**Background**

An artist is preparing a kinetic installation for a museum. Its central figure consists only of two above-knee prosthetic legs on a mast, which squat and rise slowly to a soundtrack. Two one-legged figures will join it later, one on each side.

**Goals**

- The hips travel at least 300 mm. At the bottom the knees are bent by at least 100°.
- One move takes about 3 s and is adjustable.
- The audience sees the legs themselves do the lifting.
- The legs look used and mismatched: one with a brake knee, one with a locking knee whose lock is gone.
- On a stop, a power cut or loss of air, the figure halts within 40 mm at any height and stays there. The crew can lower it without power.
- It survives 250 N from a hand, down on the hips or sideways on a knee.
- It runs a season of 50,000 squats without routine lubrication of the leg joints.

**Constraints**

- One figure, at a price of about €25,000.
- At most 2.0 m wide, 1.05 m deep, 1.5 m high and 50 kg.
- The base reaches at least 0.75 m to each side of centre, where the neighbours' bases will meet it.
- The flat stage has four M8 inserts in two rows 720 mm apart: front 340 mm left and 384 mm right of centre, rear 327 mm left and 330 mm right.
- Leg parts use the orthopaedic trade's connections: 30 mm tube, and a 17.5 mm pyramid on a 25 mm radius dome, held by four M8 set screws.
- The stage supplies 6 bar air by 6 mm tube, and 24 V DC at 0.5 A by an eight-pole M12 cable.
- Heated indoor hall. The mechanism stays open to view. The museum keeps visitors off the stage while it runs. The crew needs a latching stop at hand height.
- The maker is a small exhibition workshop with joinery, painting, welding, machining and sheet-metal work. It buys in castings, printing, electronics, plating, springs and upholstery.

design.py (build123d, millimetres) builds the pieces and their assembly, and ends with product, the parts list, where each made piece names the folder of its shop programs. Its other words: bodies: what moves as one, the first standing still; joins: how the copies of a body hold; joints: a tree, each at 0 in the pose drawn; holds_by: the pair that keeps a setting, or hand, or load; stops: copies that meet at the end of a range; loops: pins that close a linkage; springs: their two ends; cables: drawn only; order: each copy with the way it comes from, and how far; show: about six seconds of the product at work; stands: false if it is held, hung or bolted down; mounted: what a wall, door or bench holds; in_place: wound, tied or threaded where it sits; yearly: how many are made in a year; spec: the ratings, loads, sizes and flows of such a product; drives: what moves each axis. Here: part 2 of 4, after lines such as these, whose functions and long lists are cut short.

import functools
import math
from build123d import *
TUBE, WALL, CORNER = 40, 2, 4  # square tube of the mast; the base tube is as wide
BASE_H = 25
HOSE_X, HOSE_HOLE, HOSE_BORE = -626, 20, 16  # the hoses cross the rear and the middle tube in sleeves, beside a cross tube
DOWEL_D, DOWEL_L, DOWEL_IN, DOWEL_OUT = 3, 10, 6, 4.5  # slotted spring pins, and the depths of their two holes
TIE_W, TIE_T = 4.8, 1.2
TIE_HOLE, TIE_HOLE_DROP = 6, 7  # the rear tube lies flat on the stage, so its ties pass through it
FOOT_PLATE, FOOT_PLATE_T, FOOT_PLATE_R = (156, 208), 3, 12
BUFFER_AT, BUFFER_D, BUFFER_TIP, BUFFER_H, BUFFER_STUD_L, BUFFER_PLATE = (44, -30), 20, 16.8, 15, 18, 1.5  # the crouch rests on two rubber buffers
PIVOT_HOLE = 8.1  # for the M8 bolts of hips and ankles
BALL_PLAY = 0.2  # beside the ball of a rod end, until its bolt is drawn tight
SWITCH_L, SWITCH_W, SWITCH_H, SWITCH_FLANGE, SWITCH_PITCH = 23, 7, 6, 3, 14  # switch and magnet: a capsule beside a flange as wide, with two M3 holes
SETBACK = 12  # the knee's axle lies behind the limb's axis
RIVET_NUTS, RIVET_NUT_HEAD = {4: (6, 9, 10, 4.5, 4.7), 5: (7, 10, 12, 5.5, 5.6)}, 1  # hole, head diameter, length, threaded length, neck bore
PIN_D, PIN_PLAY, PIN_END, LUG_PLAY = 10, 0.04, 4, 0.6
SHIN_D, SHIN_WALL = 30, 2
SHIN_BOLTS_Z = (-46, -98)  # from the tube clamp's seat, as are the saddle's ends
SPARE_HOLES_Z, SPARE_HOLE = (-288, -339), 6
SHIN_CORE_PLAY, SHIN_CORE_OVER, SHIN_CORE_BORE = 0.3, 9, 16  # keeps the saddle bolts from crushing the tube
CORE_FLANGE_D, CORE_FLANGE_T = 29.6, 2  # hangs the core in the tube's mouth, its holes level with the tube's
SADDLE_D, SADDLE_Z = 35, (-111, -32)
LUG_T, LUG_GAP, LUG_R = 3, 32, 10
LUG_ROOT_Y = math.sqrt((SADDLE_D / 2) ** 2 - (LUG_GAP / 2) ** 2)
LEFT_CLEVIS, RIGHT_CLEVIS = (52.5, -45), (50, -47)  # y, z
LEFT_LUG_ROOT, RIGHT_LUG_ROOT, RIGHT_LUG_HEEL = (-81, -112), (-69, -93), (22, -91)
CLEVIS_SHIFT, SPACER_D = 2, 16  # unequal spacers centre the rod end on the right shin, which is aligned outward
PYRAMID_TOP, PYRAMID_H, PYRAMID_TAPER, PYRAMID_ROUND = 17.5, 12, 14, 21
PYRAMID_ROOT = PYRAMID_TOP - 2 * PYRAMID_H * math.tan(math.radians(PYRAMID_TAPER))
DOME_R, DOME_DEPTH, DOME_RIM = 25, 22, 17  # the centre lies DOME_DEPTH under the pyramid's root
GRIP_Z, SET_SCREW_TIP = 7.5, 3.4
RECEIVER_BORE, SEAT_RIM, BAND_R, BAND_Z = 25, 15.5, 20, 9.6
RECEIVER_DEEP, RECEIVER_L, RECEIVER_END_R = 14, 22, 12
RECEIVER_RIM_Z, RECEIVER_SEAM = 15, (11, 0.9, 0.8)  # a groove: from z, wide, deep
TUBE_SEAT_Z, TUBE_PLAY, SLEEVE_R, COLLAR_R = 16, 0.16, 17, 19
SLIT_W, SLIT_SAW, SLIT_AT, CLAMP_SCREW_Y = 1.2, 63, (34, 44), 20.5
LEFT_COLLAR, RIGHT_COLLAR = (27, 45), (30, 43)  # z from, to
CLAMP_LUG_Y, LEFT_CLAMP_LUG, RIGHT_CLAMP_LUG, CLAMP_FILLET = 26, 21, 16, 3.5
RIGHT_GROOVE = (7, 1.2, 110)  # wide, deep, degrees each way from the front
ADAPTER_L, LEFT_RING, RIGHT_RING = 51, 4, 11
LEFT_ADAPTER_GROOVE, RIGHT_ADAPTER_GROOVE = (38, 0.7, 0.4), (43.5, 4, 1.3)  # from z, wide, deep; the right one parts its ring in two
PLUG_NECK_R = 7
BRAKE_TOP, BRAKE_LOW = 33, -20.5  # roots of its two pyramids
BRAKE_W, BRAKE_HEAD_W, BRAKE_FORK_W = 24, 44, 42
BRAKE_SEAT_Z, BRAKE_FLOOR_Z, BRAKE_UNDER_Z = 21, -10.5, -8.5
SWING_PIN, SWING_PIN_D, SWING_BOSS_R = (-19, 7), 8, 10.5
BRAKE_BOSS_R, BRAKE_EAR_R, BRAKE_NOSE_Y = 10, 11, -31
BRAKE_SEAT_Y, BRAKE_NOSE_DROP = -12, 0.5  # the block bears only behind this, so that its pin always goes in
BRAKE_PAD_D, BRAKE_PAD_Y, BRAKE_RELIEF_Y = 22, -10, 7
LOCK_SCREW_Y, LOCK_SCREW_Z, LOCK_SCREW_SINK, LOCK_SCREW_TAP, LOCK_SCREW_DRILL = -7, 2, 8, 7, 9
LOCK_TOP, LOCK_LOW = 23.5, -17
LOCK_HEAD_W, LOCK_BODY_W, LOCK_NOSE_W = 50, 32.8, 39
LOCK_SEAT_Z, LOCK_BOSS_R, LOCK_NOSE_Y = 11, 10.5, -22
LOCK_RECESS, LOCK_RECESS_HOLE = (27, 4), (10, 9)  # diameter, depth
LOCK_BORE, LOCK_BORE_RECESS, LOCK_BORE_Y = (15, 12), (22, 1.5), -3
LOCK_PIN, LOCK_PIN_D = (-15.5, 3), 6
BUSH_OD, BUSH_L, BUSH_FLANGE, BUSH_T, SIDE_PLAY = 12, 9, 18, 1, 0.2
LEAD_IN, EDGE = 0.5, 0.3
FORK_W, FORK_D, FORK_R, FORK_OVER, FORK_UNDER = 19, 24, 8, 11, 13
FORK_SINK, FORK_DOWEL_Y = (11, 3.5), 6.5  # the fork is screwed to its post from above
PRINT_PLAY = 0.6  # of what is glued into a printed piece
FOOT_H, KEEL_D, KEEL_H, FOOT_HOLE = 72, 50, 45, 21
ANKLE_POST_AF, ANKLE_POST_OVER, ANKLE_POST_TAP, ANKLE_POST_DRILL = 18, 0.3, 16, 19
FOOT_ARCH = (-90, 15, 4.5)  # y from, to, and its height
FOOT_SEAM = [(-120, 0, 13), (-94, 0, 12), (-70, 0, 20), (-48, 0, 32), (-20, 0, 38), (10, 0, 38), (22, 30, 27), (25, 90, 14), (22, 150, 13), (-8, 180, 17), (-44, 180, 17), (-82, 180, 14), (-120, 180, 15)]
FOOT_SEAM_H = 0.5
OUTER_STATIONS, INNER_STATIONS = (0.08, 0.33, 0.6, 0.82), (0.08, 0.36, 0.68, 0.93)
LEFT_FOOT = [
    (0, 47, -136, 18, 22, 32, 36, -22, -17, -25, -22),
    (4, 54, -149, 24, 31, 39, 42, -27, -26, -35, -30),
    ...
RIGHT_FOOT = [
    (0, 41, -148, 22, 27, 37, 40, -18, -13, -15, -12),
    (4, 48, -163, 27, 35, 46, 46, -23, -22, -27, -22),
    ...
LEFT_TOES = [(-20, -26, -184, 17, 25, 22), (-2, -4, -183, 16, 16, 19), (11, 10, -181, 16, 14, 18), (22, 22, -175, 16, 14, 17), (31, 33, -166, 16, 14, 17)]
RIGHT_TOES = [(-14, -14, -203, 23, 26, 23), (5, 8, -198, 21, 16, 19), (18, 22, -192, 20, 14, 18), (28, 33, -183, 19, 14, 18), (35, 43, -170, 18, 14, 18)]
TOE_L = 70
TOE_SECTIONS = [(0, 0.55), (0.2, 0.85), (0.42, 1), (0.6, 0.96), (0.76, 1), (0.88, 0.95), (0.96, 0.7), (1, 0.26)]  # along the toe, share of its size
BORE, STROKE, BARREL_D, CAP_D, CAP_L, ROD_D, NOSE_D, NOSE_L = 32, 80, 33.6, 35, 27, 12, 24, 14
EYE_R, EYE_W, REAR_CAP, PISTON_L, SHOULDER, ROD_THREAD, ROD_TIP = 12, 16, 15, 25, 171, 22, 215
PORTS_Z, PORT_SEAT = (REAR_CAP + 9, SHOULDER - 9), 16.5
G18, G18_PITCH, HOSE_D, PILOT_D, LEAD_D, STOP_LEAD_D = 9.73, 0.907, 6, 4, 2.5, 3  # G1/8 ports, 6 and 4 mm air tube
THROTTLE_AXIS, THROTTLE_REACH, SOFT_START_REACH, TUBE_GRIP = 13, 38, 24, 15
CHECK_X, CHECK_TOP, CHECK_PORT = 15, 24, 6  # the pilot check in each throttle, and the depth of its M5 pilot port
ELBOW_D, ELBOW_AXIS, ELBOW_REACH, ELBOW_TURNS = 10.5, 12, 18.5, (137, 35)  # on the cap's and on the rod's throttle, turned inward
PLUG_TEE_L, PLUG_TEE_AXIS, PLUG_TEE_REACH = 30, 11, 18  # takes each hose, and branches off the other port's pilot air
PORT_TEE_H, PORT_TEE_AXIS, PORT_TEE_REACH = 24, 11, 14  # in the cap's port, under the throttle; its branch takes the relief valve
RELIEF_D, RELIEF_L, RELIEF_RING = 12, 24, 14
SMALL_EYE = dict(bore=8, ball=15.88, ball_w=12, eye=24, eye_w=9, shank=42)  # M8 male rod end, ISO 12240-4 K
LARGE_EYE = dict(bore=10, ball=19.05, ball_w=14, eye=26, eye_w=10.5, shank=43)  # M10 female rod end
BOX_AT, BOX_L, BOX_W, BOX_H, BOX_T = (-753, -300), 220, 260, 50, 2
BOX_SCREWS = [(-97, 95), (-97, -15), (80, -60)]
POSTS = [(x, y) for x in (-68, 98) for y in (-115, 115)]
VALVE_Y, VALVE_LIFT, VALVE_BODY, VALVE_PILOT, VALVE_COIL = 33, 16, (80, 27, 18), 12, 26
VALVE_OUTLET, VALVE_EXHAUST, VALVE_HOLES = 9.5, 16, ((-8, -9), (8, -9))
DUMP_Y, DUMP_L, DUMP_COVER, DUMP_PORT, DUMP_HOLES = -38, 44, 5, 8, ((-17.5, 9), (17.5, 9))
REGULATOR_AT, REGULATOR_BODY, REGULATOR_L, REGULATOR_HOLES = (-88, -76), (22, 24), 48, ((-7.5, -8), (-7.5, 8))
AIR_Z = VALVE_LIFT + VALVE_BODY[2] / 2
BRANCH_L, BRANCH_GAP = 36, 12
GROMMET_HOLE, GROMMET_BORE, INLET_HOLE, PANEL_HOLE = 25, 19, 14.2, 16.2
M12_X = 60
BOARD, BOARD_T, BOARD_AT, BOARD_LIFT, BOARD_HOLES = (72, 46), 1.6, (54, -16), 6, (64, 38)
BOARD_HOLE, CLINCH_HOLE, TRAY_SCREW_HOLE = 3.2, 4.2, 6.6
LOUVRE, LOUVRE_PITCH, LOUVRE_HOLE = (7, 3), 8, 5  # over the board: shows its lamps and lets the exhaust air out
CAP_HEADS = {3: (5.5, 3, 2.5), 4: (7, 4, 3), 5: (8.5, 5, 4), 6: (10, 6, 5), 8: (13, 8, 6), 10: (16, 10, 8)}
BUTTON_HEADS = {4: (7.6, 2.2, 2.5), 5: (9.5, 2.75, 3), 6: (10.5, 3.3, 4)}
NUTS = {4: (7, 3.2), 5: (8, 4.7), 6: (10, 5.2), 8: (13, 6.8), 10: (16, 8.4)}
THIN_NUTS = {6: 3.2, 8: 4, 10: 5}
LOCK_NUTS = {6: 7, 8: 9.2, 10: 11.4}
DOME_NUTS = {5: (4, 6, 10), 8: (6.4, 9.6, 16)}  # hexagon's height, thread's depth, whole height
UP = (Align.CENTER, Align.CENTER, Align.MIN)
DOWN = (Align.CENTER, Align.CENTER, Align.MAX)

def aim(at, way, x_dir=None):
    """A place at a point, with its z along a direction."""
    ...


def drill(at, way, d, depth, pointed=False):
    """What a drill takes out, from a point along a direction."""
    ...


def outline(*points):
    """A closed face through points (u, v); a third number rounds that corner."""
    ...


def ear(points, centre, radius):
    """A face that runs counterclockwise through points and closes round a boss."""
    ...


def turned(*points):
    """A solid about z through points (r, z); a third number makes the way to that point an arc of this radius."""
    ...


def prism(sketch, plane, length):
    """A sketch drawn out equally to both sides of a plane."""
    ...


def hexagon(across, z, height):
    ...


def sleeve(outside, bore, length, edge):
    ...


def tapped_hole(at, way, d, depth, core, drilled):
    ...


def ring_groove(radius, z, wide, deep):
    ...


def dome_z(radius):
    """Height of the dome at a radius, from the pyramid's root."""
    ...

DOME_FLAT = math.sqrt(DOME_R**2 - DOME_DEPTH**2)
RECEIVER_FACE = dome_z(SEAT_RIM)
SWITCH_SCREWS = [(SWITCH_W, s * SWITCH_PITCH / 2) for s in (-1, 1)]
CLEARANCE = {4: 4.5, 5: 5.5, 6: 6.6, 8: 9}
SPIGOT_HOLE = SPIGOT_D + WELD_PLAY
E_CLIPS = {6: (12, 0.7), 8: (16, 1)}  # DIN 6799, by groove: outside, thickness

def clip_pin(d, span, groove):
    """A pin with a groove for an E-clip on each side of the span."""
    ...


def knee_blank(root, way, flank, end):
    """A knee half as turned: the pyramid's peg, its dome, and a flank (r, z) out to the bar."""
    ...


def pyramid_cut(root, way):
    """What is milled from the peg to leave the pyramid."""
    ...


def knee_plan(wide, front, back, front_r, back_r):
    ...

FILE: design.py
def axle_bore(at, d, wide):
    """A cross bore, countersunk at both mouths."""
    half = [(d / 2, wide / 2 - LEAD_IN), (d / 2 + LEAD_IN + 1, wide / 2 + 1), (0, wide / 2 + 1)]
    return aim((0, *at), (1, 0, 0)) * turned(*((r, -z) for r, z in reversed(half)), *half)


def knee_half(half):
    """Turned blank, trimmed to its plan and its side view, with its pyramid and, in a fork, its slot."""
    with BuildPart(mode=Mode.PRIVATE) as part:
        add(knee_blank(half["root"], half["way"], half["flank"], half["end"]))
        add(prism(half["plan"], Plane.XY, 200), mode=Mode.INTERSECT)
        add(prism(half["side"], Plane.YZ, 200), mode=Mode.INTERSECT)
        add(pyramid_cut(half["root"], half["way"]), mode=Mode.SUBTRACT)
        if "slot" in half:
            with Locations((0, 0, half["slot"][1] - half["way"] * 25)):
                Box(half["slot"][0], 100, 50, mode=Mode.SUBTRACT)
    return part.part


AXLE = (SETBACK, 0)
BRAKE_GAP = BRAKE_W + 2 * BUSH_T + SIDE_PLAY
LOCK_GAP = LOCK_BODY_W + 2 * BUSH_T + SIDE_PLAY


def brake_head_shape():
    return dict(
        root=BRAKE_TOP, way=1, end=-4, slot=(BRAKE_W + SIDE_PLAY, BRAKE_SEAT_Z), flank=[(19, 27), (37, 10)],
        plan=knee_plan(BRAKE_HEAD_W, -30, 19.5, 9, 17),
        side=ear([(21, BRAKE_SEAT_Z), (21, 50), (-24, 50), (-24, 27)], SWING_PIN, SWING_BOSS_R),
    )


def brake_fork_shape():
    return dict(
        root=BRAKE_LOW, way=-1, end=12, slot=(BRAKE_GAP, BRAKE_FLOOR_Z), flank=[(18.5, -13.5), (32, -3)],
        plan=knee_plan(BRAKE_FORK_W, -19.5, 23.5, 19, 4),
        side=ear([(-21, BRAKE_FLOOR_Z - 1), (-21, -40), (19, -40), (19, -13.5, 7)], AXLE, BRAKE_EAR_R),
    )


def lock_head_shape():
    back = SETBACK + LOCK_BOSS_R
    return dict(
        root=LOCK_TOP, way=1, end=-11.5, slot=(LOCK_GAP, LOCK_SEAT_Z), flank=[(19, 19), (34, 11.5)],
        plan=knee_plan(LOCK_HEAD_W, -20, back + 0.5, 19, 4),
        side=ear([(17.5, LOCK_SEAT_Z + 1, 7), (17.5, 40), (-26, 40), (-26, LOCK_SEAT_Z), (-6, LOCK_SEAT_Z, 6.5), (-6, -LOCK_BOSS_R, 3)], AXLE, LOCK_BOSS_R),
    )


def lock_body_shape():
    nose, waist = LOCK_NOSE_W / 2, LOCK_BODY_W / 2
    half = [(nose, LOCK_NOSE_Y - 0.5, 2), (nose, -14, 2), (waist, -10, 6.5), (waist, 23, 2)]
    return dict(
        root=LOCK_LOW, way=-1, end=11.5, flank=[(18, -11), (32, -3)],
        plan=outline(*half, *[(-u, v, r) for u, v, r in reversed(half)]),
        side=ear([(LOCK_NOSE_Y, LOCK_BOSS_R, 4), (LOCK_NOSE_Y, 2, 2), (-18.5, -7, 7), (-18.5, -35), (18.5, -35), (18.5, -11, 7)], AXLE, LOCK_BOSS_R),
    )


def make_brake_knee_head():
    with BuildPart() as head:
        add(knee_half(brake_head_shape()))
        add(axle_bore(SWING_PIN, SWING_PIN_D, BRAKE_HEAD_W), mode=Mode.SUBTRACT)
        add(drill((0, LOCK_SCREW_Y, BRAKE_SEAT_Z), (0, 0, 1), 4, LOCK_SCREW_TAP), mode=Mode.SUBTRACT)
        add(drill((0, LOCK_SCREW_Y, BRAKE_SEAT_Z), (0, 0, 1), 3.3, LOCK_SCREW_DRILL, True), mode=Mode.SUBTRACT)
    return head.part


def brake_block_side():
    return ear([(SETBACK, BRAKE_SEAT_Z, 2), (BRAKE_SEAT_Y, BRAKE_SEAT_Z), (BRAKE_NOSE_Y, BRAKE_SEAT_Z - BRAKE_NOSE_DROP, 9), (BRAKE_NOSE_Y, BRAKE_FLOOR_Z, 11)], AXLE, BRAKE_BOSS_R)


def make_brake_block():
    with BuildPart() as block:
        add(prism(brake_block_side(), Plane.YZ, BRAKE_W))
        chamfer(block.edges().group_by(Axis.X)[0] + block.edges().group_by(Axis.X)[-1], LEAD_IN)
        with BuildSketch(Plane.XY.offset(BRAKE_UNDER_Z)):  # leaves the round extension pad
            with Locations((0, BRAKE_RELIEF_Y)):
                Rectangle(BRAKE_W, BRAKE_RELIEF_Y - BRAKE_NOSE_Y, align=(Align.CENTER, Align.MAX))
            with Locations((0, BRAKE_PAD_Y)):
                Circle(BRAKE_PAD_D / 2, mode=Mode.SUBTRACT)
        extrude(amount=-5, mode=Mode.SUBTRACT)
        add(axle_bore(AXLE, BUSH_OD, BRAKE_W), mode=Mode.SUBTRACT)
        add(axle_bore(SWING_PIN, SWING_PIN_D, BRAKE_W), mode=Mode.SUBTRACT)
        add(drill((0, LOCK_SCREW_Y, LOCK_SCREW_Z), (0, 0, 1), CLEARANCE[4], 20), mode=Mode.SUBTRACT)
        add(drill((0, LOCK_SCREW_Y, LOCK_SCREW_Z), (0, 0, -1), LOCK_SCREW_SINK, 20), mode=Mode.SUBTRACT)
    return block.part


AXLE_SCREW_X = (BRAKE_GAP + BRAKE_FORK_W) / 4
AXLE_GROOVE_D, AXLE_GROOVE_W = 7.8, 2.65  # for the set screw's dog
AXLE_SCREW_L, DOG_D, DOG_L = 6, 2.5, 1.25
FORK_RECESS, FORK_RECESS_Y, FORK_DOT, FORK_DOT_Y = (18, 1), -6, (4, 4), -3


def make_brake_knee_fork():
    with BuildPart() as fork:
        add(knee_half(brake_fork_shape()))
        add(axle_bore(AXLE, PIN_D, BRAKE_FORK_W), mode=Mode.SUBTRACT)
        add(drill((0, FORK_RECESS_Y, BRAKE_FLOOR_Z), (0, 0, -1), *FORK_RECESS), mode=Mode.SUBTRACT)
        add(drill((0, FORK_DOT_Y, BRAKE_FLOOR_Z), (0, 0, -1), *FORK_DOT, True), mode=Mode.SUBTRACT)
        add(drill((AXLE_SCREW_X, *AXLE), (0, 0, 1), 4, 12), mode=Mode.SUBTRACT)
    return fork.part


LOCK_DOT, LOCK_DOTS = (3, 3), [(x, -10) for x in (-14, 14)]


def make_lock_knee_head():
    with BuildPart() as head:
        add(knee_half(lock_head_shape()))
        add(axle_bore(AXLE, PIN_D, LOCK_HEAD_W), mode=Mode.SUBTRACT)
        add(drill((0, 0, LOCK_SEAT_Z), (0, 0, 1), *LOCK_RECESS), mode=Mode.SUBTRACT)
        add(drill((0, 0, LOCK_SEAT_Z), (0, 0, 1), *LOCK_RECESS_HOLE), mode=Mode.SUBTRACT)
        for at in LOCK_DOTS:
            add(drill((*at, LOCK_SEAT_Z), (0, 0, 1), *LOCK_DOT, True), mode=Mode.SUBTRACT)
    return head.part


def make_lock_knee_body():
    with BuildPart() as body:
        add(knee_half(lock_body_shape()))
        add(axle_bore(AXLE, BUSH_OD, LOCK_BODY_W), mode=Mode.SUBTRACT)
        add(axle_bore(LOCK_PIN, LOCK_PIN_D, LOCK_NOSE_W), mode=Mode.SUBTRACT)
        for size in (LOCK_BORE, LOCK_BORE_RECESS):
            add(drill((0, LOCK_BORE_Y, LOCK_BOSS_R), (0, 0, -1), *size), mode=Mode.SUBTRACT)
    return body.part


SWING_PIN_SPAN = BRAKE_HEAD_W + SIDE_PLAY
LOCK_AXLE_L, AXLE_TAP, AXLE_DRILL = LOCK_HEAD_W - 0.1, 12, 15


def make_swing_pin():
    return clip_pin(SWING_PIN_D, SWING_PIN_SPAN, 6)


def make_brake_axle():
    """Grooved at both ends, so that it goes in either way round."""
    with BuildPart() as axle:
        Cylinder((PIN_D - PIN_PLAY) / 2, BRAKE_FORK_W)
        chamfer(axle.edges().filter_by(GeomType.CIRCLE), LEAD_IN)
        for z in (-AXLE_SCREW_X, AXLE_SCREW_X):
            add(ring_groove(PIN_D / 2, z - AXLE_GROOVE_W / 2, AXLE_GROOVE_W, (PIN_D - AXLE_GROOVE_D) / 2), mode=Mode.SUBTRACT)
    return axle.part


def make_lock_axle():
    with BuildPart() as axle:
        Cylinder((PIN_D - PIN_PLAY) / 2, LOCK_AXLE_L)
        chamfer(axle.edges().filter_by(GeomType.CIRCLE), LEAD_IN)
        for way in (1, -1):
            add(drill((0, 0, way * LOCK_AXLE_L / 2), (0, 0, -way), 5, AXLE_TAP), mode=Mode.SUBTRACT)
            add(drill((0, 0, way * LOCK_AXLE_L / 2), (0, 0, -way), 4.2, AXLE_DRILL, True), mode=Mode.SUBTRACT)
    return axle.part


# ================================================================ pyramid receivers
GRIP_R = PYRAMID_ROOT / 2 + GRIP_Z * math.tan(math.radians(PYRAMID_TAPER))
SET_SCREW_AXES = [Rot(0, 0, 90 * k) * Pos(GRIP_R, 0, GRIP_Z) * Rot(0, 90 + PYRAMID_TAPER, 0) for k in range(4)]


def receiver_blank(outside, inside):
    """As turned. Its origin is the root of the pyramid that it holds; outside runs away from the seat, inside comes back."""
    bore = RECEIVER_BORE / 2
    return turned((bore, dome_z(bore)), (SEAT_RIM, RECEIVER_FACE, DOME_R), (DOME_RIM, RECEIVER_FACE), (BAND_R, BAND_Z), (BAND_R, BAND_Z + 1), *outside, *inside)


def tube_socket(length):
    r = (SHIN_D + TUBE_PLAY) / 2
    return [(r + LEAD_IN, length), (r, length - LEAD_IN), (r, TUBE_SEAT_Z), (RECEIVER_BORE / 2, TUBE_SEAT_Z)]


def set_screw_holes():
    return [place * drill((0, 0, 0), (0, 0, 1), 8, 15) for place in SET_SCREW_AXES]


def knee_receiver_blank():
    pilot = SPIGOT_HOLE / 2
    return receiver_blank([(BAND_R, RECEIVER_RIM_Z), (RECEIVER_END_R, RECEIVER_L), (pilot, RECEIVER_L)], [(pilot, RECEIVER_DEEP), (RECEIVER_BORE / 2, RECEIVER_DEEP)])


def make_knee_receiver():
    """Its set screws' holes are tapped after welding, square to the thigh's tubes: they set the knee's axle parallel to the hip's."""
    with BuildPart() as receiver:
        add(knee_receiver_blank())
        add(ring_groove(BAND_R, *RECEIVER_SEAM), mode=Mode.SUBTRACT)
        add(set_screw_holes(), mode=Mode.SUBTRACT)
    return receiver.part


RING_R = COLLAR_R - 0.5


def adapter_blank(ring):
    start = ADAPTER_L - ring
    outside = [(SLEEVE_R, BAND_Z + 5), (SLEEVE_R, start - 2), (RING_R, start), (RING_R, ADAPTER_L - 1), (RING_R - 1, ADAPTER_L)]
    return receiver_blank(outside, tube_socket(ADAPTER_L))


def lower_adapter(ring, radius, groove):
    with BuildPart() as adapter:
        add(adapter_blank(ring))
        add(ring_groove(radius, *groove), mode=Mode.SUBTRACT)
        add(set_screw_holes(), mode=Mode.SUBTRACT)
    return adapter.part


def make_lower_adapter():
    return lower_adapter(LEFT_RING, SLEEVE_R, LEFT_ADAPTER_GROOVE)


def make_ringed_adapter():
    return lower_adapter(RIGHT_RING, RING_R, RIGHT_ADAPTER_GROOVE)


CLAMP_BAR_R = 29


def clamp_blank(collar):
    return receiver_blank([(SLEEVE_R, BAND_Z + 5), (SLEEVE_R, collar[0]), (CLAMP_BAR_R, collar[0]), (CLAMP_BAR_R, collar[1])], tube_socket(collar[1]))


def collar_plan(lug):
    with BuildSketch(mode=Mode.PRIVATE) as plan:
        Circle(COLLAR_R)
        Rectangle(lug, CLAMP_LUG_Y, align=(Align.CENTER, Align.MIN))
        fillet(plan.vertices().group_by(Axis.Y)[-1], 2)
        fillet([v for v in plan.vertices() if abs(abs(v.X) - lug / 2) < 0.01 and abs(math.hypot(v.X, v.Y) - COLLAR_R) < 0.01], CLAMP_FILLET)
    return plan.sketch


def tube_clamp(collar, lug):
    """Receiver with a slit collar for the 30 mm shin tube; the lug points to +y."""
    level = sum(collar) / 2
    with BuildPart(mode=Mode.PRIVATE) as clamp:
        add(clamp_blank(collar))
        with BuildSketch(Plane.XY.offset(collar[0])):
            Circle(CLAMP_BAR_R + 1)
            add(collar_plan(lug), mode=Mode.SUBTRACT)
        extrude(amount=collar[1] - collar[0], mode=Mode.SUBTRACT)
        with Locations((0, *SLIT_AT)):
            Cylinder(SLIT_SAW / 2, SLIT_W, rotation=(0, 90, 0), mode=Mode.SUBTRACT)
        add(drill((0, CLAMP_SCREW_Y, level), (1, 0, 0), CLEARANCE[5], lug), mode=Mode.SUBTRACT)
        add(drill((lug / 2 - 1, CLAMP_SCREW_Y, level), (1, 0, 0), 9, lug), mode=Mode.SUBTRACT)
        add(drill((0, CLAMP_SCREW_Y, level), (-1, 0, 0), 5, lug), mode=Mode.SUBTRACT)
        add(set_screw_holes(), mode=Mode.SUBTRACT)
    return clamp.part


def make_left_tube_clamp():
    with BuildPart() as clamp:
        add(tube_clamp(LEFT_COLLAR, LEFT_CLAMP_LUG))
    return clamp.part


GROOVE_CUTTER = 25


def make_right_tube_clamp():
    wide, deep, reach = RIGHT_GROOVE
    with BuildPart() as clamp:
        add(tube_clamp(RIGHT_COLLAR, RIGHT_CLAMP_LUG))
        with BuildSketch(Plane.XY.offset(sum(RIGHT_COLLAR) / 2)):
            SlotArc(CenterArc((0, 0), COLLAR_R - deep + GROOVE_CUTTER / 2, -90 - reach, 2 * reach, mode=Mode.PRIVATE), GROOVE_CUTTER)
        extrude(amount=wide / 2, both=True, mode=Mode.SUBTRACT)
    return clamp.part


# ================================================================ shin
def shin_tube(leg, spare=()):
    """Its origin is its upper end; it hangs along -z."""
    with BuildPart() as tube:
        Cylinder(SHIN_D / 2, leg.tube_l, align=DOWN)
        Hole(SHIN_D / 2 - SHIN_WALL)
        for z in SHIN_BOLTS_Z:
            add(drill((0, -SHIN_D / 2, z + CORE_FLANGE_T), (0, 1, 0), CLEARANCE[5], SHIN_D), mode=Mode.SUBTRACT)
        for z in spare:
            add(drill((0, -SHIN_D / 2, z - leg.tube_top), (0, 1, 0), SPARE_HOLE, 3 * SHIN_WALL), mode=Mode.SUBTRACT)
    return tube.part


def make_left_shin_tube():
    return shin_tube(LEFT, SPARE_HOLES_Z)


def make_right_shin_tube():
    return shin_tube(RIGHT)


SHIN_CORE_D, SHIN_CORE_L = SHIN_D - 2 * SHIN_WALL - SHIN_CORE_PLAY, SHIN_CORE_OVER - SHIN_BOLTS_Z[1]


def make_shin_core():
    with BuildPart() as core:
        Cylinder(SHIN_CORE_D / 2, SHIN_CORE_L, align=DOWN)
        Cylinder(CORE_FLANGE_D / 2, CORE_FLANGE_T, align=DOWN)
        chamfer(core.edges().group_by(Axis.Z)[0] + core.edges().group_by(Axis.Z)[-1], LEAD_IN)
        Hole(SHIN_CORE_BORE / 2)
        for z in SHIN_BOLTS_Z:
            add(drill((0, -SHIN_D / 2, z), (0, 1, 0), CLEARANCE[5], SHIN_D), mode=Mode.SUBTRACT)
    return core.part


def make_saddle():
    with BuildPart() as saddle:
        with BuildSketch(Plane.XY.offset(SADDLE_Z[0])):
            Circle(SADDLE_D / 2)
            Circle(SHIN_D / 2, mode=Mode.SUBTRACT)
            Rectangle(SADDLE_D, SADDLE_D, align=(Align.CENTER, Align.MAX), mode=Mode.SUBTRACT)
        extrude(amount=SADDLE_Z[1] - SADDLE_Z[0])
        for z in SHIN_BOLTS_Z:
            add(drill((0, 0, z), (0, 1, 0), CLEARANCE[5], SADDLE_D), mode=Mode.SUBTRACT)
    return saddle.part


def clevis_lug(points, clevis):
    with BuildPart() as lug:
        with BuildSketch():
            add(ear(points, clevis, LUG_R))
            with Locations(clevis):
                Circle(LARGE_EYE["bore"] / 2 + 0.1, mode=Mode.SUBTRACT)
        extrude(amount=LUG_T)
    return lug.part

def make_left_clevis_lug():
    return clevis_lug([(LUG_ROOT_Y, z) for z in LEFT_LUG_ROOT], LEFT_CLEVIS)


def make_right_clevis_lug():
    return clevis_lug([*((LUG_ROOT_Y, z) for z in RIGHT_LUG_ROOT), (*RIGHT_LUG_HEEL, 4)], RIGHT_CLEVIS)


def clevis_spacer(shift):
    return SPACER_D, LARGE_EYE["bore"] + 0.2, (LUG_GAP - LARGE_EYE["ball_w"] - BALL_PLAY) / 2 + shift, EDGE


def make_clevis_spacer():
    return sleeve(*clevis_spacer(0))


def make_short_clevis_spacer():
    return sleeve(*clevis_spacer(-CLEVIS_SHIFT))


def make_long_clevis_spacer():
    return sleeve(*clevis_spacer(CLEVIS_SHIFT))


PLUG_FACE, PLUG_Z = 28, 47  # its lower end and its pyramid's root, from the ankle's axis
PLUG_TAP, PLUG_DRILL = 15, 18  # the rod end's stud stops short of the pyramid


def plug_blank():
    """As turned: the pyramid's peg on its dome, with a neck that takes the ankle's rod end."""
    peg, rim, face = PYRAMID_ROUND / 2, dome_z(DOME_RIM), PLUG_FACE - PLUG_Z
    neck = [(PLUG_NECK_R + 3, -6), (PLUG_NECK_R, -9), (PLUG_NECK_R, face)]
    return turned((0, PYRAMID_H), (peg, PYRAMID_H), (peg, 0), (DOME_FLAT, 0), (DOME_RIM, rim, DOME_R), (DOME_RIM, rim - 0.5), *neck, (0, face))


def make_ankle_plug():
    with BuildPart() as plug:
        add(plug_blank())
        add(pyramid_cut(0, 1), mode=Mode.SUBTRACT)
        add(tapped_hole((0, 0, PLUG_FACE - PLUG_Z), (0, 0, 1), 8, PLUG_TAP, 6.8, PLUG_DRILL), mode=Mode.SUBTRACT)
    return plug.part


# ================================================================ foot
FORK_GAP = SMALL_EYE["ball_w"] + BALL_PLAY


def fork_side(leg):
    return outline((-FORK_D / 2, -leg.fork_h), (FORK_D / 2, -leg.fork_h), (FORK_D / 2, FORK_OVER, FORK_R), (-FORK_D / 2, FORK_OVER, FORK_R))


def ankle_fork(leg):
    """Its origin is on the ankle's axis."""
    with BuildPart() as fork:
        add(prism(fork_side(leg), Plane.YZ, FORK_W))
        with Locations((0, 0, -FORK_UNDER)):
            Box(FORK_GAP, FORK_D, 2 * FORK_UNDER, align=UP, mode=Mode.SUBTRACT)
        add(axle_bore((0, 0), PIVOT_HOLE, FORK_W), mode=Mode.SUBTRACT)
        with Locations((0, 0, -FORK_UNDER)):
            CounterBoreHole(CLEARANCE[6] / 2, FORK_SINK[0] / 2, FORK_SINK[1])
        add(drill((0, FORK_DOWEL_Y, -leg.fork_h), (0, 0, 1), DOWEL_D, DOWEL_OUT, True), mode=Mode.SUBTRACT)
    return fork.part


def make_left_ankle_fork():
    return ankle_fork(LEFT)


def make_right_ankle_fork():
    return ankle_fork(RIGHT)


def even_levels(rows, count=24):
    """Levels at even steps along the instep, on curves that pass through the given ones without overshoot."""
    steps = [math.dist(a[:3], b[:3]) for a, b in zip(rows, rows[1:])]
    rates = [[(v - u) / h for u, v in zip(a, b)] for a, b, h in zip(rows, rows[1:], steps)]
    slopes = [rates[0], *([2 * p * q / (p + q) if p * q > 0 else 0 for p, q in zip(a, b)] for a, b in zip(rates, rates[1:])), rates[-1]]
    for i in range(count):
        s, k = i * sum(steps) / (count - 1), 0
        while k < len(steps) - 1 and s > steps[k]:
            s, k = s - steps[k], k + 1
        t, h = s / steps[k], steps[k]
        yield [(1 + 2 * t) * (1 - t) ** 2 * a + t * (1 - t) ** 2 * h * p + t * t * (3 - 2 * t) * b + t * t * (t - 1) * h * q for a, b, p, q in zip(rows[k], rows[k + 1], slopes[k], slopes[k + 1])]


def foot_level(side, z, heel, front, *widths):
    """The outer and the inner side of a level outline, each from the heel to the front."""
    outer, inner = ([Vector(side * x, heel + (front - heel) * s, z) for x, s in zip(xs, stations)] for xs, stations in ((widths[:4], OUTER_STATIONS), (widths[4:], INNER_STATIONS)))
    ends = [Vector((outer[k].X + inner[k].X) / 2, y, z) for k, y in ((0, heel), (3, front))]
    ways = [Vector(0.62 * (outer[0].X - inner[0].X), 0, 0), Vector(0.62 * (inner[3].X - outer[3].X), 0, 0)]
    return Wire([Edge.make_spline([ends[0], *points, ends[1]], [w * s for w in ways], parameters=list(range(6)), scale=False) for points, s in ((outer, 1), (inner, -1))])


def toe(side, root_x, x, y, z, wide, high):
    with BuildPart(mode=Mode.PRIVATE) as part:
        for along, size in TOE_SECTIONS:
            with BuildSketch(Plane((side * (root_x + (x - root_x) * along), y + TOE_L * (1 - along), z + 3 * math.sin(math.pi * along)), x_dir=(0, 0, -1), z_dir=(0, -1, 0))):
                Ellipse(size * high / 2, size * wide / 2 + 0.6)
        loft()
        with Locations(Pos(side * x, y + 11, z + high / 2 - 0.6) * Rot(11, 0, 0)):  # the nail
            Cylinder(0.32 * wide, 5, align=UP, mode=Mode.SUBTRACT)
    return part.part


def foot_seam(side, body):
    """A sharp ridge with its foot under the skin."""
    hits, sections = [], []
    for y, turn, z in even_levels(FOOT_SEAM, 36):
        ray = Axis((0, y, z), (-side * math.cos(math.radians(turn)), math.sin(math.radians(turn)), 0))
        hits.append(max(body.find_intersection_points(ray), key=lambda hit: ray.direction.dot(hit[0])))
    path = Edge.make_spline([at for at, _ in hits])
    for at, out in hits:
        across = out.cross(path.tangent_at(at))
        sections.append(Wire.make_polygon([at + out * FOOT_SEAM_H, *(at + (across * s - out * 2) * FOOT_SEAM_H for s in (3, -3))]))
    return Solid.make_loft(sections)


def foot(side, rows, toes):
    front, back, high = FOOT_ARCH
    arch = (back - front) ** 2 / (8 * high) + high / 2
    with BuildPart() as part:
        add(Solid.make_loft([foot_level(side, *row) for row in even_levels(rows)]))
        add(foot_seam(side, part.part))
        for row in toes:
            add(toe(side, *row))
        with Locations((0, (front + back) / 2, high - arch)):
            Cylinder(arch, 2 * KEEL_D + 20, rotation=(0, 90, 0), mode=Mode.SUBTRACT)
        with Locations((0, 0, FOOT_H)):
            CounterBoreHole(FOOT_HOLE / 2, (KEEL_D + PRINT_PLAY) / 2, KEEL_H)
        with Locations((0, FOOT_PLATE_HOLES[1] - FOOT_PLATE_HOLES[0], 0)):  # the peg that keeps it from turning on its post
            Cone((ANKLE_POST_AF - PRINT_PLAY) / 2 - EDGE, (ANKLE_POST_AF - PRINT_PLAY) / 2, FOOT_PLATE_T, align=DOWN)
    return part.part


def make_left_foot():
    return foot(-1, LEFT_FOOT, LEFT_TOES)


def make_right_foot():
    return foot(1, RIGHT_FOOT, RIGHT_TOES)


KEEL = (KEEL_D, FOOT_HOLE, KEEL_H, 1)


def make_keel():
    return sleeve(*KEEL)


# ================================================================ valve box
BEND_R = BOX_T


def channel(wide, legs, length, plane):
    """Sheet bent to a U, its floor's inner face at v = 0 and its legs toward +v."""
    w, r = wide / 2, BEND_R
    return prism(outline((-w, legs), (-w, -BOX_T, r + BOX_T), (w, -BOX_T, r + BOX_T), (w, legs), (w - BOX_T, legs), (w - BOX_T, 0, r), (BOX_T - w, 0, r), (BOX_T - w, legs)), plane, length)


BOARD_SCREWS = [(BOARD_AT[0] + i * BOARD_HOLES[0] / 2, BOARD_AT[1] + j * BOARD_HOLES[1] / 2) for i in (-1, 1) for j in (-1, 1)]
DUMP_X = -VALVE_BODY[1] / 2 - THROTTLE_AXIS  # puts the soft start in line with the valve's supply
VALVE_SCREWS = [*((x, VALVE_Y + y) for x, y in VALVE_HOLES), *((DUMP_X + y, DUMP_Y - x) for x, y in DUMP_HOLES), *((REGULATOR_AT[0] + x, REGULATOR_AT[1] + y) for x, y in REGULATOR_HOLES)]
TRAY_HOLES = [(at, d) for d, places in ((CLINCH_HOLE, BOARD_SCREWS + VALVE_SCREWS), (CLEARANCE[4], POSTS), (TRAY_SCREW_HOLE, BOX_SCREWS)) for at in places]
WALL_HOLES = [(0, 1, GROMMET_HOLE), (REGULATOR_AT[0], -1, INLET_HOLE), (M12_X, -1, PANEL_HOLE)]  # x, rear (1) or front wall, diameter
TRAY, LID_SHEET = (BOX_W, BOX_H - 0.5, BOX_L), (BOX_L + 2 * BOX_T + 1, BOX_H + 1, BOX_W)  # wide, legs, long
LOUVRE_AT = [(BOARD_AT[0] + LOUVRE_PITCH * (i - LOUVRE[0] // 2), BOARD_AT[1] + LOUVRE_PITCH * (j - LOUVRE[1] // 2)) for i in range(LOUVRE[0]) for j in range(LOUVRE[1])]
LID_HOLES = [((x, -y), d) for (x, y), d in [*((at, CLEARANCE[4]) for at in POSTS), *((at, LOUVRE_HOLE) for at in LOUVRE_AT)]]


def make_valve_tray():
    with BuildPart() as tray:
        add(channel(*TRAY, Plane.YZ))
        for at, d in TRAY_HOLES:
            add(drill((*at, 0), (0, 0, -1), d, BOX_T), mode=Mode.SUBTRACT)
        for x, wall, d in WALL_HOLES:
            add(drill((x, wall * BOX_W / 2, AIR_Z), (0, -wall, 0), d, BOX_T), mode=Mode.SUBTRACT)
    return tray.part


def make_valve_lid():
    """Drawn lying on its back."""
    with BuildPart() as lid:
        add(channel(*LID_SHEET, Plane.XZ))
        for at, d in LID_HOLES:
            add(drill((*at, 0), (0, 0, -1), d, BOX_T), mode=Mode.SUBTRACT)
    return lid.part


def make_driver_board():
    with BuildPart() as board:
        with BuildSketch():
            Rectangle(*BOARD)
            with GridLocations(*BOARD_HOLES, 2, 2):
                Circle(BOARD_HOLE / 2, mode=Mode.SUBTRACT)
        extrude(amount=BOARD_T)
    return board.part


# ================================================================ bought parts
def shank(d, length):
    edge = min(0.6, 0.12 * d)
    return turned((0, 0), (d / 2, 0), (d / 2, edge - length), (d / 2 - edge, -length), (0, -length))


@functools.cache
def make_cap_screw(d, length):
    head, high, key = CAP_HEADS[d]
    with BuildPart() as screw:
        Cylinder(head / 2, high, align=UP)
        chamfer(screw.edges().sort_by(Axis.Z)[-1], high / 10)
        add(shank(d, length))
        add(hexagon(key, 0.45 * high, high), mode=Mode.SUBTRACT)
    return screw.part


@functools.cache
def make_button_screw(d, length):
    head, high, key = BUTTON_HEADS[d]
    with BuildPart() as screw:
        add(turned((0, 0), (head / 2, 0), (head / 2, 0.4), (0.6 * key, high, -0.6 * head), (0, high)))
        add(shank(d, length))
        add(hexagon(key, 0.4 * high, high), mode=Mode.SUBTRACT)
    return screw.part


@functools.cache
def make_set_screw(d, length):
    with BuildPart() as screw:
        add(shank(d, length))
        add(hexagon(d / 2, -0.39 * d, d), mode=Mode.SUBTRACT)
    return screw.part


def make_dog_screw():
    with BuildPart() as screw:
        add(make_set_screw(4, AXLE_SCREW_L - DOG_L))
        with Locations((0, 0, -AXLE_SCREW_L)):
            Cylinder(DOG_D / 2, DOG_L, align=UP)
    return screw.part


def hexagon_head(across, high):
    with BuildPart(mode=Mode.PRIVATE) as head:
        add(hexagon(across, 0, high))
        r, edge = across / 2, 0.06 * across
        add(turned((0, 0), (r - 0.05, 0), (1.16 * r, edge), (1.16 * r, high - edge), (r - 0.05, high), (0, high)), mode=Mode.INTERSECT)
    return head.part


@functools.cache
def make_hex_bolt(d, length):
    with BuildPart() as bolt:
        add(hexagon_head(NUTS[d][0], {5: 3.5, 6: 4, 8: 5.3}[d]))
        add(shank(d, length))
    return bolt.part


@functools.cache
def make_nut(d, kind="plain"):
    across, high = NUTS[d]
    with BuildPart() as nut:
        add(hexagon_head(across, THIN_NUTS[d] if kind == "thin" else high))
        if kind == "lock":
            with Locations((0, 0, high)):
                Cone(0.47 * across, 0.4 * across, LOCK_NUTS[d] - high, align=UP)
        Hole(d / 2)
    return nut.part


@functools.cache
def make_dome_nut(d):
    across, (high, deep, whole) = NUTS[d][0], DOME_NUTS[d]
    r = 0.475 * across
    with BuildPart() as nut:
        add(hexagon_head(across, high))
        add(turned((0, high), (r, high), (r, whole - r), (0, whole, -r)))
        Cylinder(d / 2, deep, align=UP, mode=Mode.SUBTRACT)
    return nut.part


@functools.cache
def make_washer(bore, outside, thick):
    with BuildPart() as washer:
        Cylinder(outside / 2, thick, align=UP)
        Hole(bore / 2)
    return washer.part


@functools.cache
def make_e_clip(groove):
    outside, thick = E_CLIPS[groove]
    with BuildPart() as clip:
        with BuildSketch():
            Circle(outside / 2)
            Circle(groove / 2, mode=Mode.SUBTRACT)
            Rectangle(outside, 0.85 * groove, align=(Align.MIN, Align.CENTER), mode=Mode.SUBTRACT)
        extrude(amount=thick)
    return clip.part


@functools.cache
def make_rivet_nut(d):
    """Swelled to its hole; the collar that folds out behind the wall is left off"""
    hole, head, length, threaded, neck = RIVET_NUTS[d]
    with BuildPart() as nut:
        Cylinder(hole / 2, length, align=DOWN)
        chamfer(nut.edges().sort_by(Axis.Z)[0], 0.4)
        Cylinder(head / 2, RIVET_NUT_HEAD, align=UP)
        with Locations((0, 0, RIVET_NUT_HEAD)):
            CounterBoreHole(d / 2, neck / 2, RIVET_NUT_HEAD + length - threaded)
    return nut.part


@functools.cache
def make_clinch_nut():
    with BuildPart() as nut:
        Cylinder(3.15, 1.5, align=UP)
        Cylinder(CLINCH_HOLE / 2, 0.9, align=DOWN)
        Hole(1.5)
    return nut.part


@functools.cache
def make_stud(d, length):
    with BuildPart() as stud:
        add(shank(d, length))
    return stud.part


@functools.cache
def make_dowel():
    with BuildPart() as pin:
        Cylinder(DOWEL_D / 2, DOWEL_L, align=DOWN)
        chamfer(pin.edges().filter_by(GeomType.CIRCLE), EDGE)
        Hole(0.3 * DOWEL_D)
        Box(0.12 * DOWEL_D, DOWEL_D, DOWEL_L, align=(Align.CENTER, Align.MAX, Align.MAX), mode=Mode.SUBTRACT)
    return pin.part


def make_buffer_stud():
    with BuildPart() as stud:
        Cylinder(3, BUFFER_STUD_L, align=UP)
        chamfer(stud.edges().group_by(Axis.Z)[-1], 0.6)
        Cylinder(BUFFER_D / 2 - 1, BUFFER_PLATE, align=DOWN)
    return stud.part


def make_buffer():
    with BuildPart() as rubber:
        Cone(BUFFER_TIP / 2, BUFFER_D / 2, BUFFER_H, align=DOWN)
        fillet(rubber.edges().group_by(Axis.Z)[0], 1.2)
        Cylinder(BUFFER_D / 2 - 1, BUFFER_PLATE, align=DOWN, mode=Mode.SUBTRACT)
    return rubber.part


def make_bush():
    with BuildPart() as bush:
        Cylinder(BUSH_OD / 2, BUSH_L - BUSH_T, align=DOWN)
        chamfer(bush.edges().sort_by(Axis.Z)[0], 0.3)
        Cylinder(BUSH_FLANGE / 2, BUSH_T, align=UP)
        Hole(PIN_D / 2)
        chamfer(bush.edges().group_by(Axis.Z)[-1], EDGE)
    return bush.part


def rod_end_eye(size, stem):
    """The bore runs along x, the shank along -z."""
    with BuildPart() as body:
        Cylinder(size["eye"] / 2, size["eye_w"], rotation=(0, 90, 0))
        fillet(body.edges().filter_by(GeomType.CIRCLE), 1.4)
        add(stem)
        Sphere(size["ball"] / 2 + 0.03, rotation=(0, 90, 0), mode=Mode.SUBTRACT)
    return body.part


def make_small_rod_end():
    end = -SMALL_EYE["shank"]
    return rod_end_eye(SMALL_EYE, turned((0, -10), (4.4, -10), (4.4, -14), (4, -16), (4, end + 0.8), (3.2, end), (0, end)))


def make_large_rod_end():
    end = -LARGE_EYE["shank"]
    with BuildPart() as stem:
        add(turned((0, -11), (5, -11), (7.5, -16), (7.5, end), (5, end), (5, end + 20), (0, end + 20)))
        add(hexagon(17, end, 6.5))
        add(drill((0, 0, end), (0, 0, 1), 10, 20), mode=Mode.SUBTRACT)
    return rod_end_eye(LARGE_EYE, stem.part)


def rod_end_ball(size):
    with BuildPart() as ball:
        Sphere(size["ball"] / 2, rotation=(0, 90, 0))
        Box(size["ball_w"], size["eye"], size["eye"], mode=Mode.INTERSECT)
        Cylinder(size["bore"] / 2, size["eye"], rotation=(0, 90, 0), mode=Mode.SUBTRACT)
    return ball.part


def make_small_ball():
    return rod_end_ball(SMALL_EYE)


def make_large_ball():
    return rod_end_ball(LARGE_EYE)


CHAMBER = [(REAR_CAP + SHOULDER + s * (PISTON_L + STROKE)) / 2 for s in (-1, 1)]


def make_cylinder_barrel():
    """The rear pin runs along x; the ports face +y."""
    cap, tube = CAP_D / 2, BARREL_D / 2
    with BuildPart() as barrel:
        add(turned((0, REAR_CAP), (cap, REAR_CAP), (cap, REAR_CAP + CAP_L), (tube, REAR_CAP + CAP_L), (tube, SHOULDER - CAP_L), (cap, SHOULDER - CAP_L), (cap, SHOULDER), (NOSE_D / 2, SHOULDER), (NOSE_D / 2, SHOULDER + NOSE_L), (0, SHOULDER + NOSE_L)))
        add(prism(ear([(EYE_R, REAR_CAP + 1), (-EYE_R, REAR_CAP + 1)], (0, 0), EYE_R - 1), Plane.YZ, EYE_W))
        add(axle_bore((0, 0), PIN_D, EYE_W), mode=Mode.SUBTRACT)
        add(drill((0, 0, CHAMBER[0]), (0, 0, 1), BORE, CHAMBER[1] - CHAMBER[0]), mode=Mode.SUBTRACT)
        add(drill((0, 0, CHAMBER[1]), (0, 0, 1), ROD_D + 0.1, SHOULDER), mode=Mode.SUBTRACT)
        for z, way in zip(PORTS_Z, (1, -1)):
            add(drill((0, PORT_SEAT, z), (0, 1, 0), 16, 2), mode=Mode.SUBTRACT)
            add(drill((0, PORT_SEAT, z), (0, -1, 0), G18, 8), mode=Mode.SUBTRACT)
            add(drill((0, 9.5, z), (0, 0, way), 3, CAP_L - 10), mode=Mode.SUBTRACT)
    return barrel.part


def make_cylinder_rod():
    low, piston, thread = CHAMBER[0], BORE / 2 - 0.05, ROD_TIP - ROD_THREAD
    with BuildPart() as rod:
        add(turned((0, low), (6, low), (6, low + 1), (piston, low + 1), (piston, low + PISTON_L - 1), (7, low + PISTON_L - 1), (7, low + PISTON_L), (ROD_D / 2, low + PISTON_L), (ROD_D / 2, thread), (5, thread), (5, ROD_TIP - 0.7), (4.3, ROD_TIP), (0, ROD_TIP)))
        with Locations((10, 0, thread - 3.5), (-10, 0, thread - 3.5)):  # spanner flats
            Box(10, ROD_D, 7, mode=Mode.SUBTRACT)
    return rod.part


def g18_stud():
    with BuildPart(mode=Mode.PRIVATE) as stud:
        add(hexagon(13, 0, 5))
        add(shank(G18, 6))
    return stud.part


def banjo(reach, bore, *bosses):
    """Banjo with a needle on top; the tube goes in from +x."""
    with BuildPart(mode=Mode.PRIVATE) as fitting:
        add(g18_stud())
        add(turned((0, 5), (6.4, 5), (6.4, 21), (4, 21), (4, 24), (2, 24), (2, 26), (4.5, 26), (4.5, 30), (0, 30)))
        add(drill((0, 0, THROTTLE_AXIS), (1, 0, 0), 11.8, reach))
        for boss in bosses:
            add(boss)
        add(drill((0, 0, -6), (0, 0, 1), 4, THROTTLE_AXIS + 8), mode=Mode.SUBTRACT)
        add(drill((0, 0, THROTTLE_AXIS), (1, 0, 0), 4, reach), mode=Mode.SUBTRACT)
        add(drill((reach, 0, THROTTLE_AXIS), (-1, 0, 0), bore, TUBE_GRIP), mode=Mode.SUBTRACT)
    return fitting.part


def make_soft_start():
    return banjo(SOFT_START_REACH, HOSE_D + 0.2)


def make_throttle():
    """With a check valve that lets air out only while its pilot port has pressure; poppet and pilot piston are left out"""
    pilot_port = (CHECK_X, 0, CHECK_TOP), (0, 0, -1)
    with BuildPart() as throttle:
        add(banjo(THROTTLE_REACH, HOSE_D, drill(*pilot_port, 12.8, CHECK_TOP - 6)))
        add(drill(*pilot_port, 5, CHECK_PORT), mode=Mode.SUBTRACT)
    return throttle.part


def make_pilot_elbow():
    """The tube goes in from +x."""
    with BuildPart() as elbow:
        add(hexagon(8, 0, 4))
        add(shank(5, 4))
        with Locations((0, 0, ELBOW_AXIS)):
            Cylinder(ELBOW_D / 2, ELBOW_AXIS - 4, align=DOWN)
            Cylinder(ELBOW_D / 2, ELBOW_D / 2, align=UP)
        fillet(elbow.edges().sort_by(Axis.Z)[-1], 2)
        add(drill((0, 0, ELBOW_AXIS), (1, 0, 0), ELBOW_D - 0.5, ELBOW_REACH))
        add([drill((0, 0, -4), (0, 0, 1), 2.5, ELBOW_AXIS + 5.5), drill((0, 0, ELBOW_AXIS), (1, 0, 0), 2.4, ELBOW_REACH)], mode=Mode.SUBTRACT)
        add(drill((ELBOW_REACH, 0, ELBOW_AXIS), (-1, 0, 0), PILOT_D + 0.2, TUBE_GRIP), mode=Mode.SUBTRACT)
    return elbow.part


def make_pilot_tee():
    """Its stem goes into a push-in fitting, toward -z; the pilot tube leaves toward +x."""
    with BuildPart() as tee:
        add(turned((0, -TUBE_GRIP), (HOSE_D / 2 - EDGE, -TUBE_GRIP), (HOSE_D / 2, EDGE - TUBE_GRIP), (HOSE_D / 2, 3), (5.9, 3), (5.9, PLUG_TEE_L), (0, PLUG_TEE_L)))
        add(drill((0, 0, PLUG_TEE_AXIS), (1, 0, 0), ELBOW_D - 0.5, PLUG_TEE_REACH))
        Hole(2)
        add([drill((0, 0, PLUG_TEE_L), (0, 0, -1), HOSE_D + 0.2, TUBE_GRIP), drill((0, 0, PLUG_TEE_AXIS), (1, 0, 0), 2.5, PLUG_TEE_REACH)], mode=Mode.SUBTRACT)
        add(drill((PLUG_TEE_REACH, 0, PLUG_TEE_AXIS), (-1, 0, 0), PILOT_D + 0.2, PLUG_TEE_REACH - 5), mode=Mode.SUBTRACT)
    return tee.part


PORT_TEE_MOUTHS = [((0, 0, PORT_TEE_H), (0, 0, -1)), ((PORT_TEE_REACH, 0, PORT_TEE_AXIS), (-1, 0, 0))]


def make_port_tee():
    with BuildPart() as tee:
        add(g18_stud())
        with Locations((0, 0, PORT_TEE_H)):
            Box(14, 14, PORT_TEE_H - 5, align=DOWN)
        add(drill((0, 0, PORT_TEE_AXIS), (1, 0, 0), 13, PORT_TEE_REACH))
        Hole(2.5)
        for mouth in PORT_TEE_MOUTHS:
            add([drill(*mouth, G18, 8), drill(*mouth, 4.5, PORT_TEE_REACH)], mode=Mode.SUBTRACT)
    return tee.part


def make_relief_valve():
    """Drawn shut, without its spring; a pull on the ring lets the air out by hand"""
    with BuildPart() as valve:
        add(g18_stud())
        Cylinder(RELIEF_D / 2, RELIEF_L, align=UP)
        chamfer(valve.edges().sort_by(Axis.Z)[-1], 1)
        Cylinder(2, RELIEF_L + 5, align=UP)
        with Locations(Pos(0, 0, RELIEF_L + 3 + RELIEF_RING / 2) * Rot(0, 90, 0)):
            Torus(RELIEF_RING / 2, 0.7)
        add(drill((0, 0, -6), (0, 0, 1), 4, 11), mode=Mode.SUBTRACT)
        with Locations((0, 0, 10)):
            Cylinder(1.75, RELIEF_D + 1, rotation=(90, 0, 0), mode=Mode.SUBTRACT)
    return valve.part


def make_reed_switch():
    """Its capsule lies along y; the magnet has the same housing."""
    with BuildPart() as switch:
        Box(SWITCH_W, SWITCH_L, SWITCH_H, align=UP)
        with Locations((SWITCH_W, 0, 0)):
            Box(SWITCH_W, SWITCH_L, SWITCH_FLANGE, align=UP)
        with Locations(*SWITCH_SCREWS):
            Hole(1.6)
    return switch.part


HOSE_GAP = HOSE_D + 0.2
BUNDLE_Y = TUBE / 2 + HOSE_GAP + 0.1
BASE_TIE_SPAN = BASE_H / 2 + TIE_HOLE_DROP - math.sqrt(TIE_HOLE**2 - TIE_W**2) / 2  # from the tube's top to the band in its hole


def cable_tie(wide, *corner):
    """Round a tube and, on its +y side, the bundle of hoses; corner: the radius that it lies on at -x."""
    w, d, top = wide / 2, TUBE / 2, BUNDLE_Y + HOSE_BORE / 2
    with BuildPart() as tie:
        with BuildSketch():
            inside = outline((-w, -d, *corner), (w, -d, CORNER), (w, d + 1, 2), (HOSE_D + 2, top, 3), (-HOSE_D - 2, top, 3), (-w, d + 1, 2))
            offset(inside, TIE_T)
            with Locations((w + 3, d - 4)):
                Rectangle(5, 6)
            add(inside, mode=Mode.SUBTRACT)
        extrude(amount=TIE_W / 2, both=True)
    return tie.part


def make_brace_tie():
    return cable_tie(TUBE, CORNER)


def make_base_tie():
    return cable_tie(BASE_TIE_SPAN)


def make_relief_tie():
    """Round the bundle, behind the grommet: its head takes a pull on the hoses and leads."""
    with BuildPart() as tie:
        with BuildSketch():
            Circle(HOSE_BORE / 2 + TIE_T)
            with Locations((HOSE_BORE / 2 + 3, 0)):
                Rectangle(5, 6)
            Circle(HOSE_BORE / 2, mode=Mode.SUBTRACT)
        extrude(amount=-TIE_W)
    return tie.part


def spool_valve(long, cover, holes, ports):
    """Lies on its side; outlets toward +y, supply and exhausts toward -y; a pilot block at +x and a cover at -x."""
    _, tall, thick = VALVE_BODY
    with BuildPart() as valve:
        Box(long, tall, thick, align=UP)
        with Locations(((VALVE_PILOT - cover) / 2, 0, 0)):
            Box(cover + long + VALVE_PILOT, tall - 1, thick - 0.6, align=UP)
        with Locations(*holes):
            Cylinder(1.65, thick, align=UP, mode=Mode.SUBTRACT)
        for x, way in ports:
            add(drill((x, way * tall / 2, thick / 2), (0, -way, 0), G18, 8), mode=Mode.SUBTRACT)
    return valve.part


VALVE_PORTS = [(-VALVE_OUTLET, 1), (VALVE_OUTLET, 1), (0, -1), (-VALVE_EXHAUST, -1), (VALVE_EXHAUST, -1)]
DUMP_PORTS = [(0, 1), (-DUMP_PORT, -1), (DUMP_PORT, -1)]
COIL_REACH = VALVE_PILOT + VALVE_COIL / 2


def make_valve():
    return spool_valve(VALVE_BODY[0], VALVE_PILOT, VALVE_HOLES, VALVE_PORTS)


def make_dump_valve():
    return spool_valve(DUMP_L, DUMP_COVER, DUMP_HOLES, DUMP_PORTS)


def make_regulator():
    """Lies on its side; the air runs along +y, and the locked knob points to +x."""
    thick = VALVE_BODY[2]
    with BuildPart() as regulator:
        Box(*REGULATOR_BODY, thick, align=UP)
        for d, reach in ((15, 30), (12, 38)):
            add(drill((0, 0, thick / 2), (1, 0, 0), d, reach))
        for way in (-1, 1):
            mouth = (0, way * REGULATOR_L / 2, thick / 2), (0, -way, 0)
            add(drill(*mouth, 11.8, (REGULATOR_L - REGULATOR_BODY[1]) / 2))
            add([drill(*mouth, HOSE_D + 0.2, 15), drill(*mouth, 4.4, REGULATOR_L / 2)], mode=Mode.SUBTRACT)
        with Locations(*REGULATOR_HOLES):
            Cylinder(1.65, thick, align=UP, mode=Mode.SUBTRACT)
    return regulator.part


def make_valve_coil():
    """With its plug."""
    with BuildPart() as coil:
        Box(VALVE_COIL, VALVE_COIL, VALVE_BODY[2] - 0.4)
        with Locations((0, VALVE_COIL, 0)):
            Box(VALVE_COIL - 1, VALVE_COIL, VALVE_BODY[2] - 2)
        chamfer(coil.edges().filter_by(Axis.Y), 0.8)
        add(drill((0, 0, 0), (1, 0, 0), 12, VALVE_COIL / 2 + 4))
        add(drill((0, VALVE_COIL + 2, 0), (1, 0, 0), 13, VALVE_COIL / 2 + 8))
        add(drill((VALVE_COIL / 2 + 8, VALVE_COIL + 2, 0), (-1, 0, 0), 4.4, 8), mode=Mode.SUBTRACT)
    return coil.part


def make_push_in_fitting():
    with BuildPart() as fitting:
        add(g18_stud())
        Cylinder(5.9, 19, align=UP)
        Hole(2.2)
        add(drill((0, 0, 19), (0, 0, -1), HOSE_D + 0.2, 15), mode=Mode.SUBTRACT)
    return fitting.part


def make_branch_fitting():
    with BuildPart() as fitting:
        add(g18_stud())
        Cylinder(5.9, 14, align=UP)
        with BuildSketch(Plane.XY.offset(14)):
            SlotCenterToCenter(BRANCH_GAP, 11.8)
        extrude(amount=BRANCH_L - 14)
        add(drill((0, 0, -6), (0, 0, 1), 4.4, 25), mode=Mode.SUBTRACT)
        add(drill((-BRANCH_GAP / 2 - 2, 0, 19), (1, 0, 0), 4.6, BRANCH_GAP + 4), mode=Mode.SUBTRACT)
        for x in (-BRANCH_GAP / 2, BRANCH_GAP / 2):
            add(drill((x, 0, BRANCH_L), (0, 0, -1), HOSE_D + 0.2, BRANCH_L - 19), mode=Mode.SUBTRACT)
    return fitting.part


def make_silencer():
    with BuildPart() as silencer:
        add(g18_stud())
        with Locations((0, 0, 5)):
            Cone(5.5, 4, 13, align=UP)
        add(drill((0, 0, -6), (0, 0, 1), 5, 20), mode=Mode.SUBTRACT)
    return silencer.part


def make_air_inlet():
    with BuildPart() as union:
        add(hexagon(17, 0, 4))
        Cylinder(6, 12, align=UP)
        Cylinder(7, 16, align=DOWN)
        Hole(2.2)
        add(drill((0, 0, 12), (0, 0, -1), HOSE_D + 0.2, 12), mode=Mode.SUBTRACT)
        add(drill((0, 0, -16), (0, 0, 1), HOSE_D + 0.2, 12), mode=Mode.SUBTRACT)
    return union.part


def panel_nut(thread, across):
    with BuildPart() as nut:
        add(hexagon(across, -BOX_T - 4, 4))
        Hole(thread / 2)
    return nut.part


def make_air_inlet_nut():
    return panel_nut(14, 17)


def make_panel_nut():
    return panel_nut(16, 19)


def make_m12_socket():
    with BuildPart() as socket:
        Cylinder(10, 4, align=UP)
        chamfer(socket.edges().sort_by(Axis.Z)[-1], 0.4)
        Cylinder(8, 15, align=DOWN)
        add(drill((0, 0, 4), (0, 0, -1), 12, 9), mode=Mode.SUBTRACT)
        add(drill((0, 0, -5), (0, 0, 1), 8.4, 8.5))
        with Locations((0, 0, 3.5)):
            with PolarLocations(2.75, 7):
                Hole(0.5, 6)
            Hole(0.5, 6)
    return socket.part


def make_stop_button():
    with BuildPart() as body:
        Cylinder(10, 5, align=UP)
        fillet(body.edges().sort_by(Axis.Z)[-1], 1.2)
        Cylinder(8, 10, align=DOWN)
        Box(11, 11, 28, align=DOWN)  # two normally closed contacts
        add(drill((0, 0, 5), (0, 0, -1), 13.2, 5), mode=Mode.SUBTRACT)
    return body.part


def make_stop_head():
    with BuildPart() as head:
        with Locations((0, 0, 13)):
            Cylinder(15, 14, align=UP)
        fillet(head.edges().sort_by(Axis.Z)[-1], 7)
        with Locations((0, 0, 4)):
            Cylinder(6.55, 10, align=UP)
    return head.part


def make_grommet(hole, bore):
    with BuildPart() as grommet:
        with Locations((0, 0, 1), (0, 0, -BOX_T - 1)):
            Cylinder(hole - bore / 2, 2)
        Cylinder(hole / 2, BOX_T, align=DOWN)
        Hole(bore / 2)
    return grommet.part

@functools.cache
def make_standoff():
    with BuildPart() as standoff:
        Cylinder(CLINCH_HOLE / 2, BOX_T + VALVE_LIFT, align=UP)
        Hole(1.5)
    return standoff.part


def make_lid_post():
    with BuildPart() as post:
        add(hexagon(7, 0, BOX_H))
        add(shank(4, 8))
        add(drill((0, 0, BOX_H), (0, 0, -1), 4, 10), mode=Mode.SUBTRACT)
    return post.part


# ================================================================ places
def point(place, *at):
    return (place * Pos(*at)).position


def way(place, *along):
    return point(place, *along) - place.position


def both_sides(place, x):
    """Two places on the x axis of a place, each with its z pointing outward."""
    return [place * Pos(s * x, 0, 0) * Rot(0, 90 * s, 0) for s in (-1, 1)]
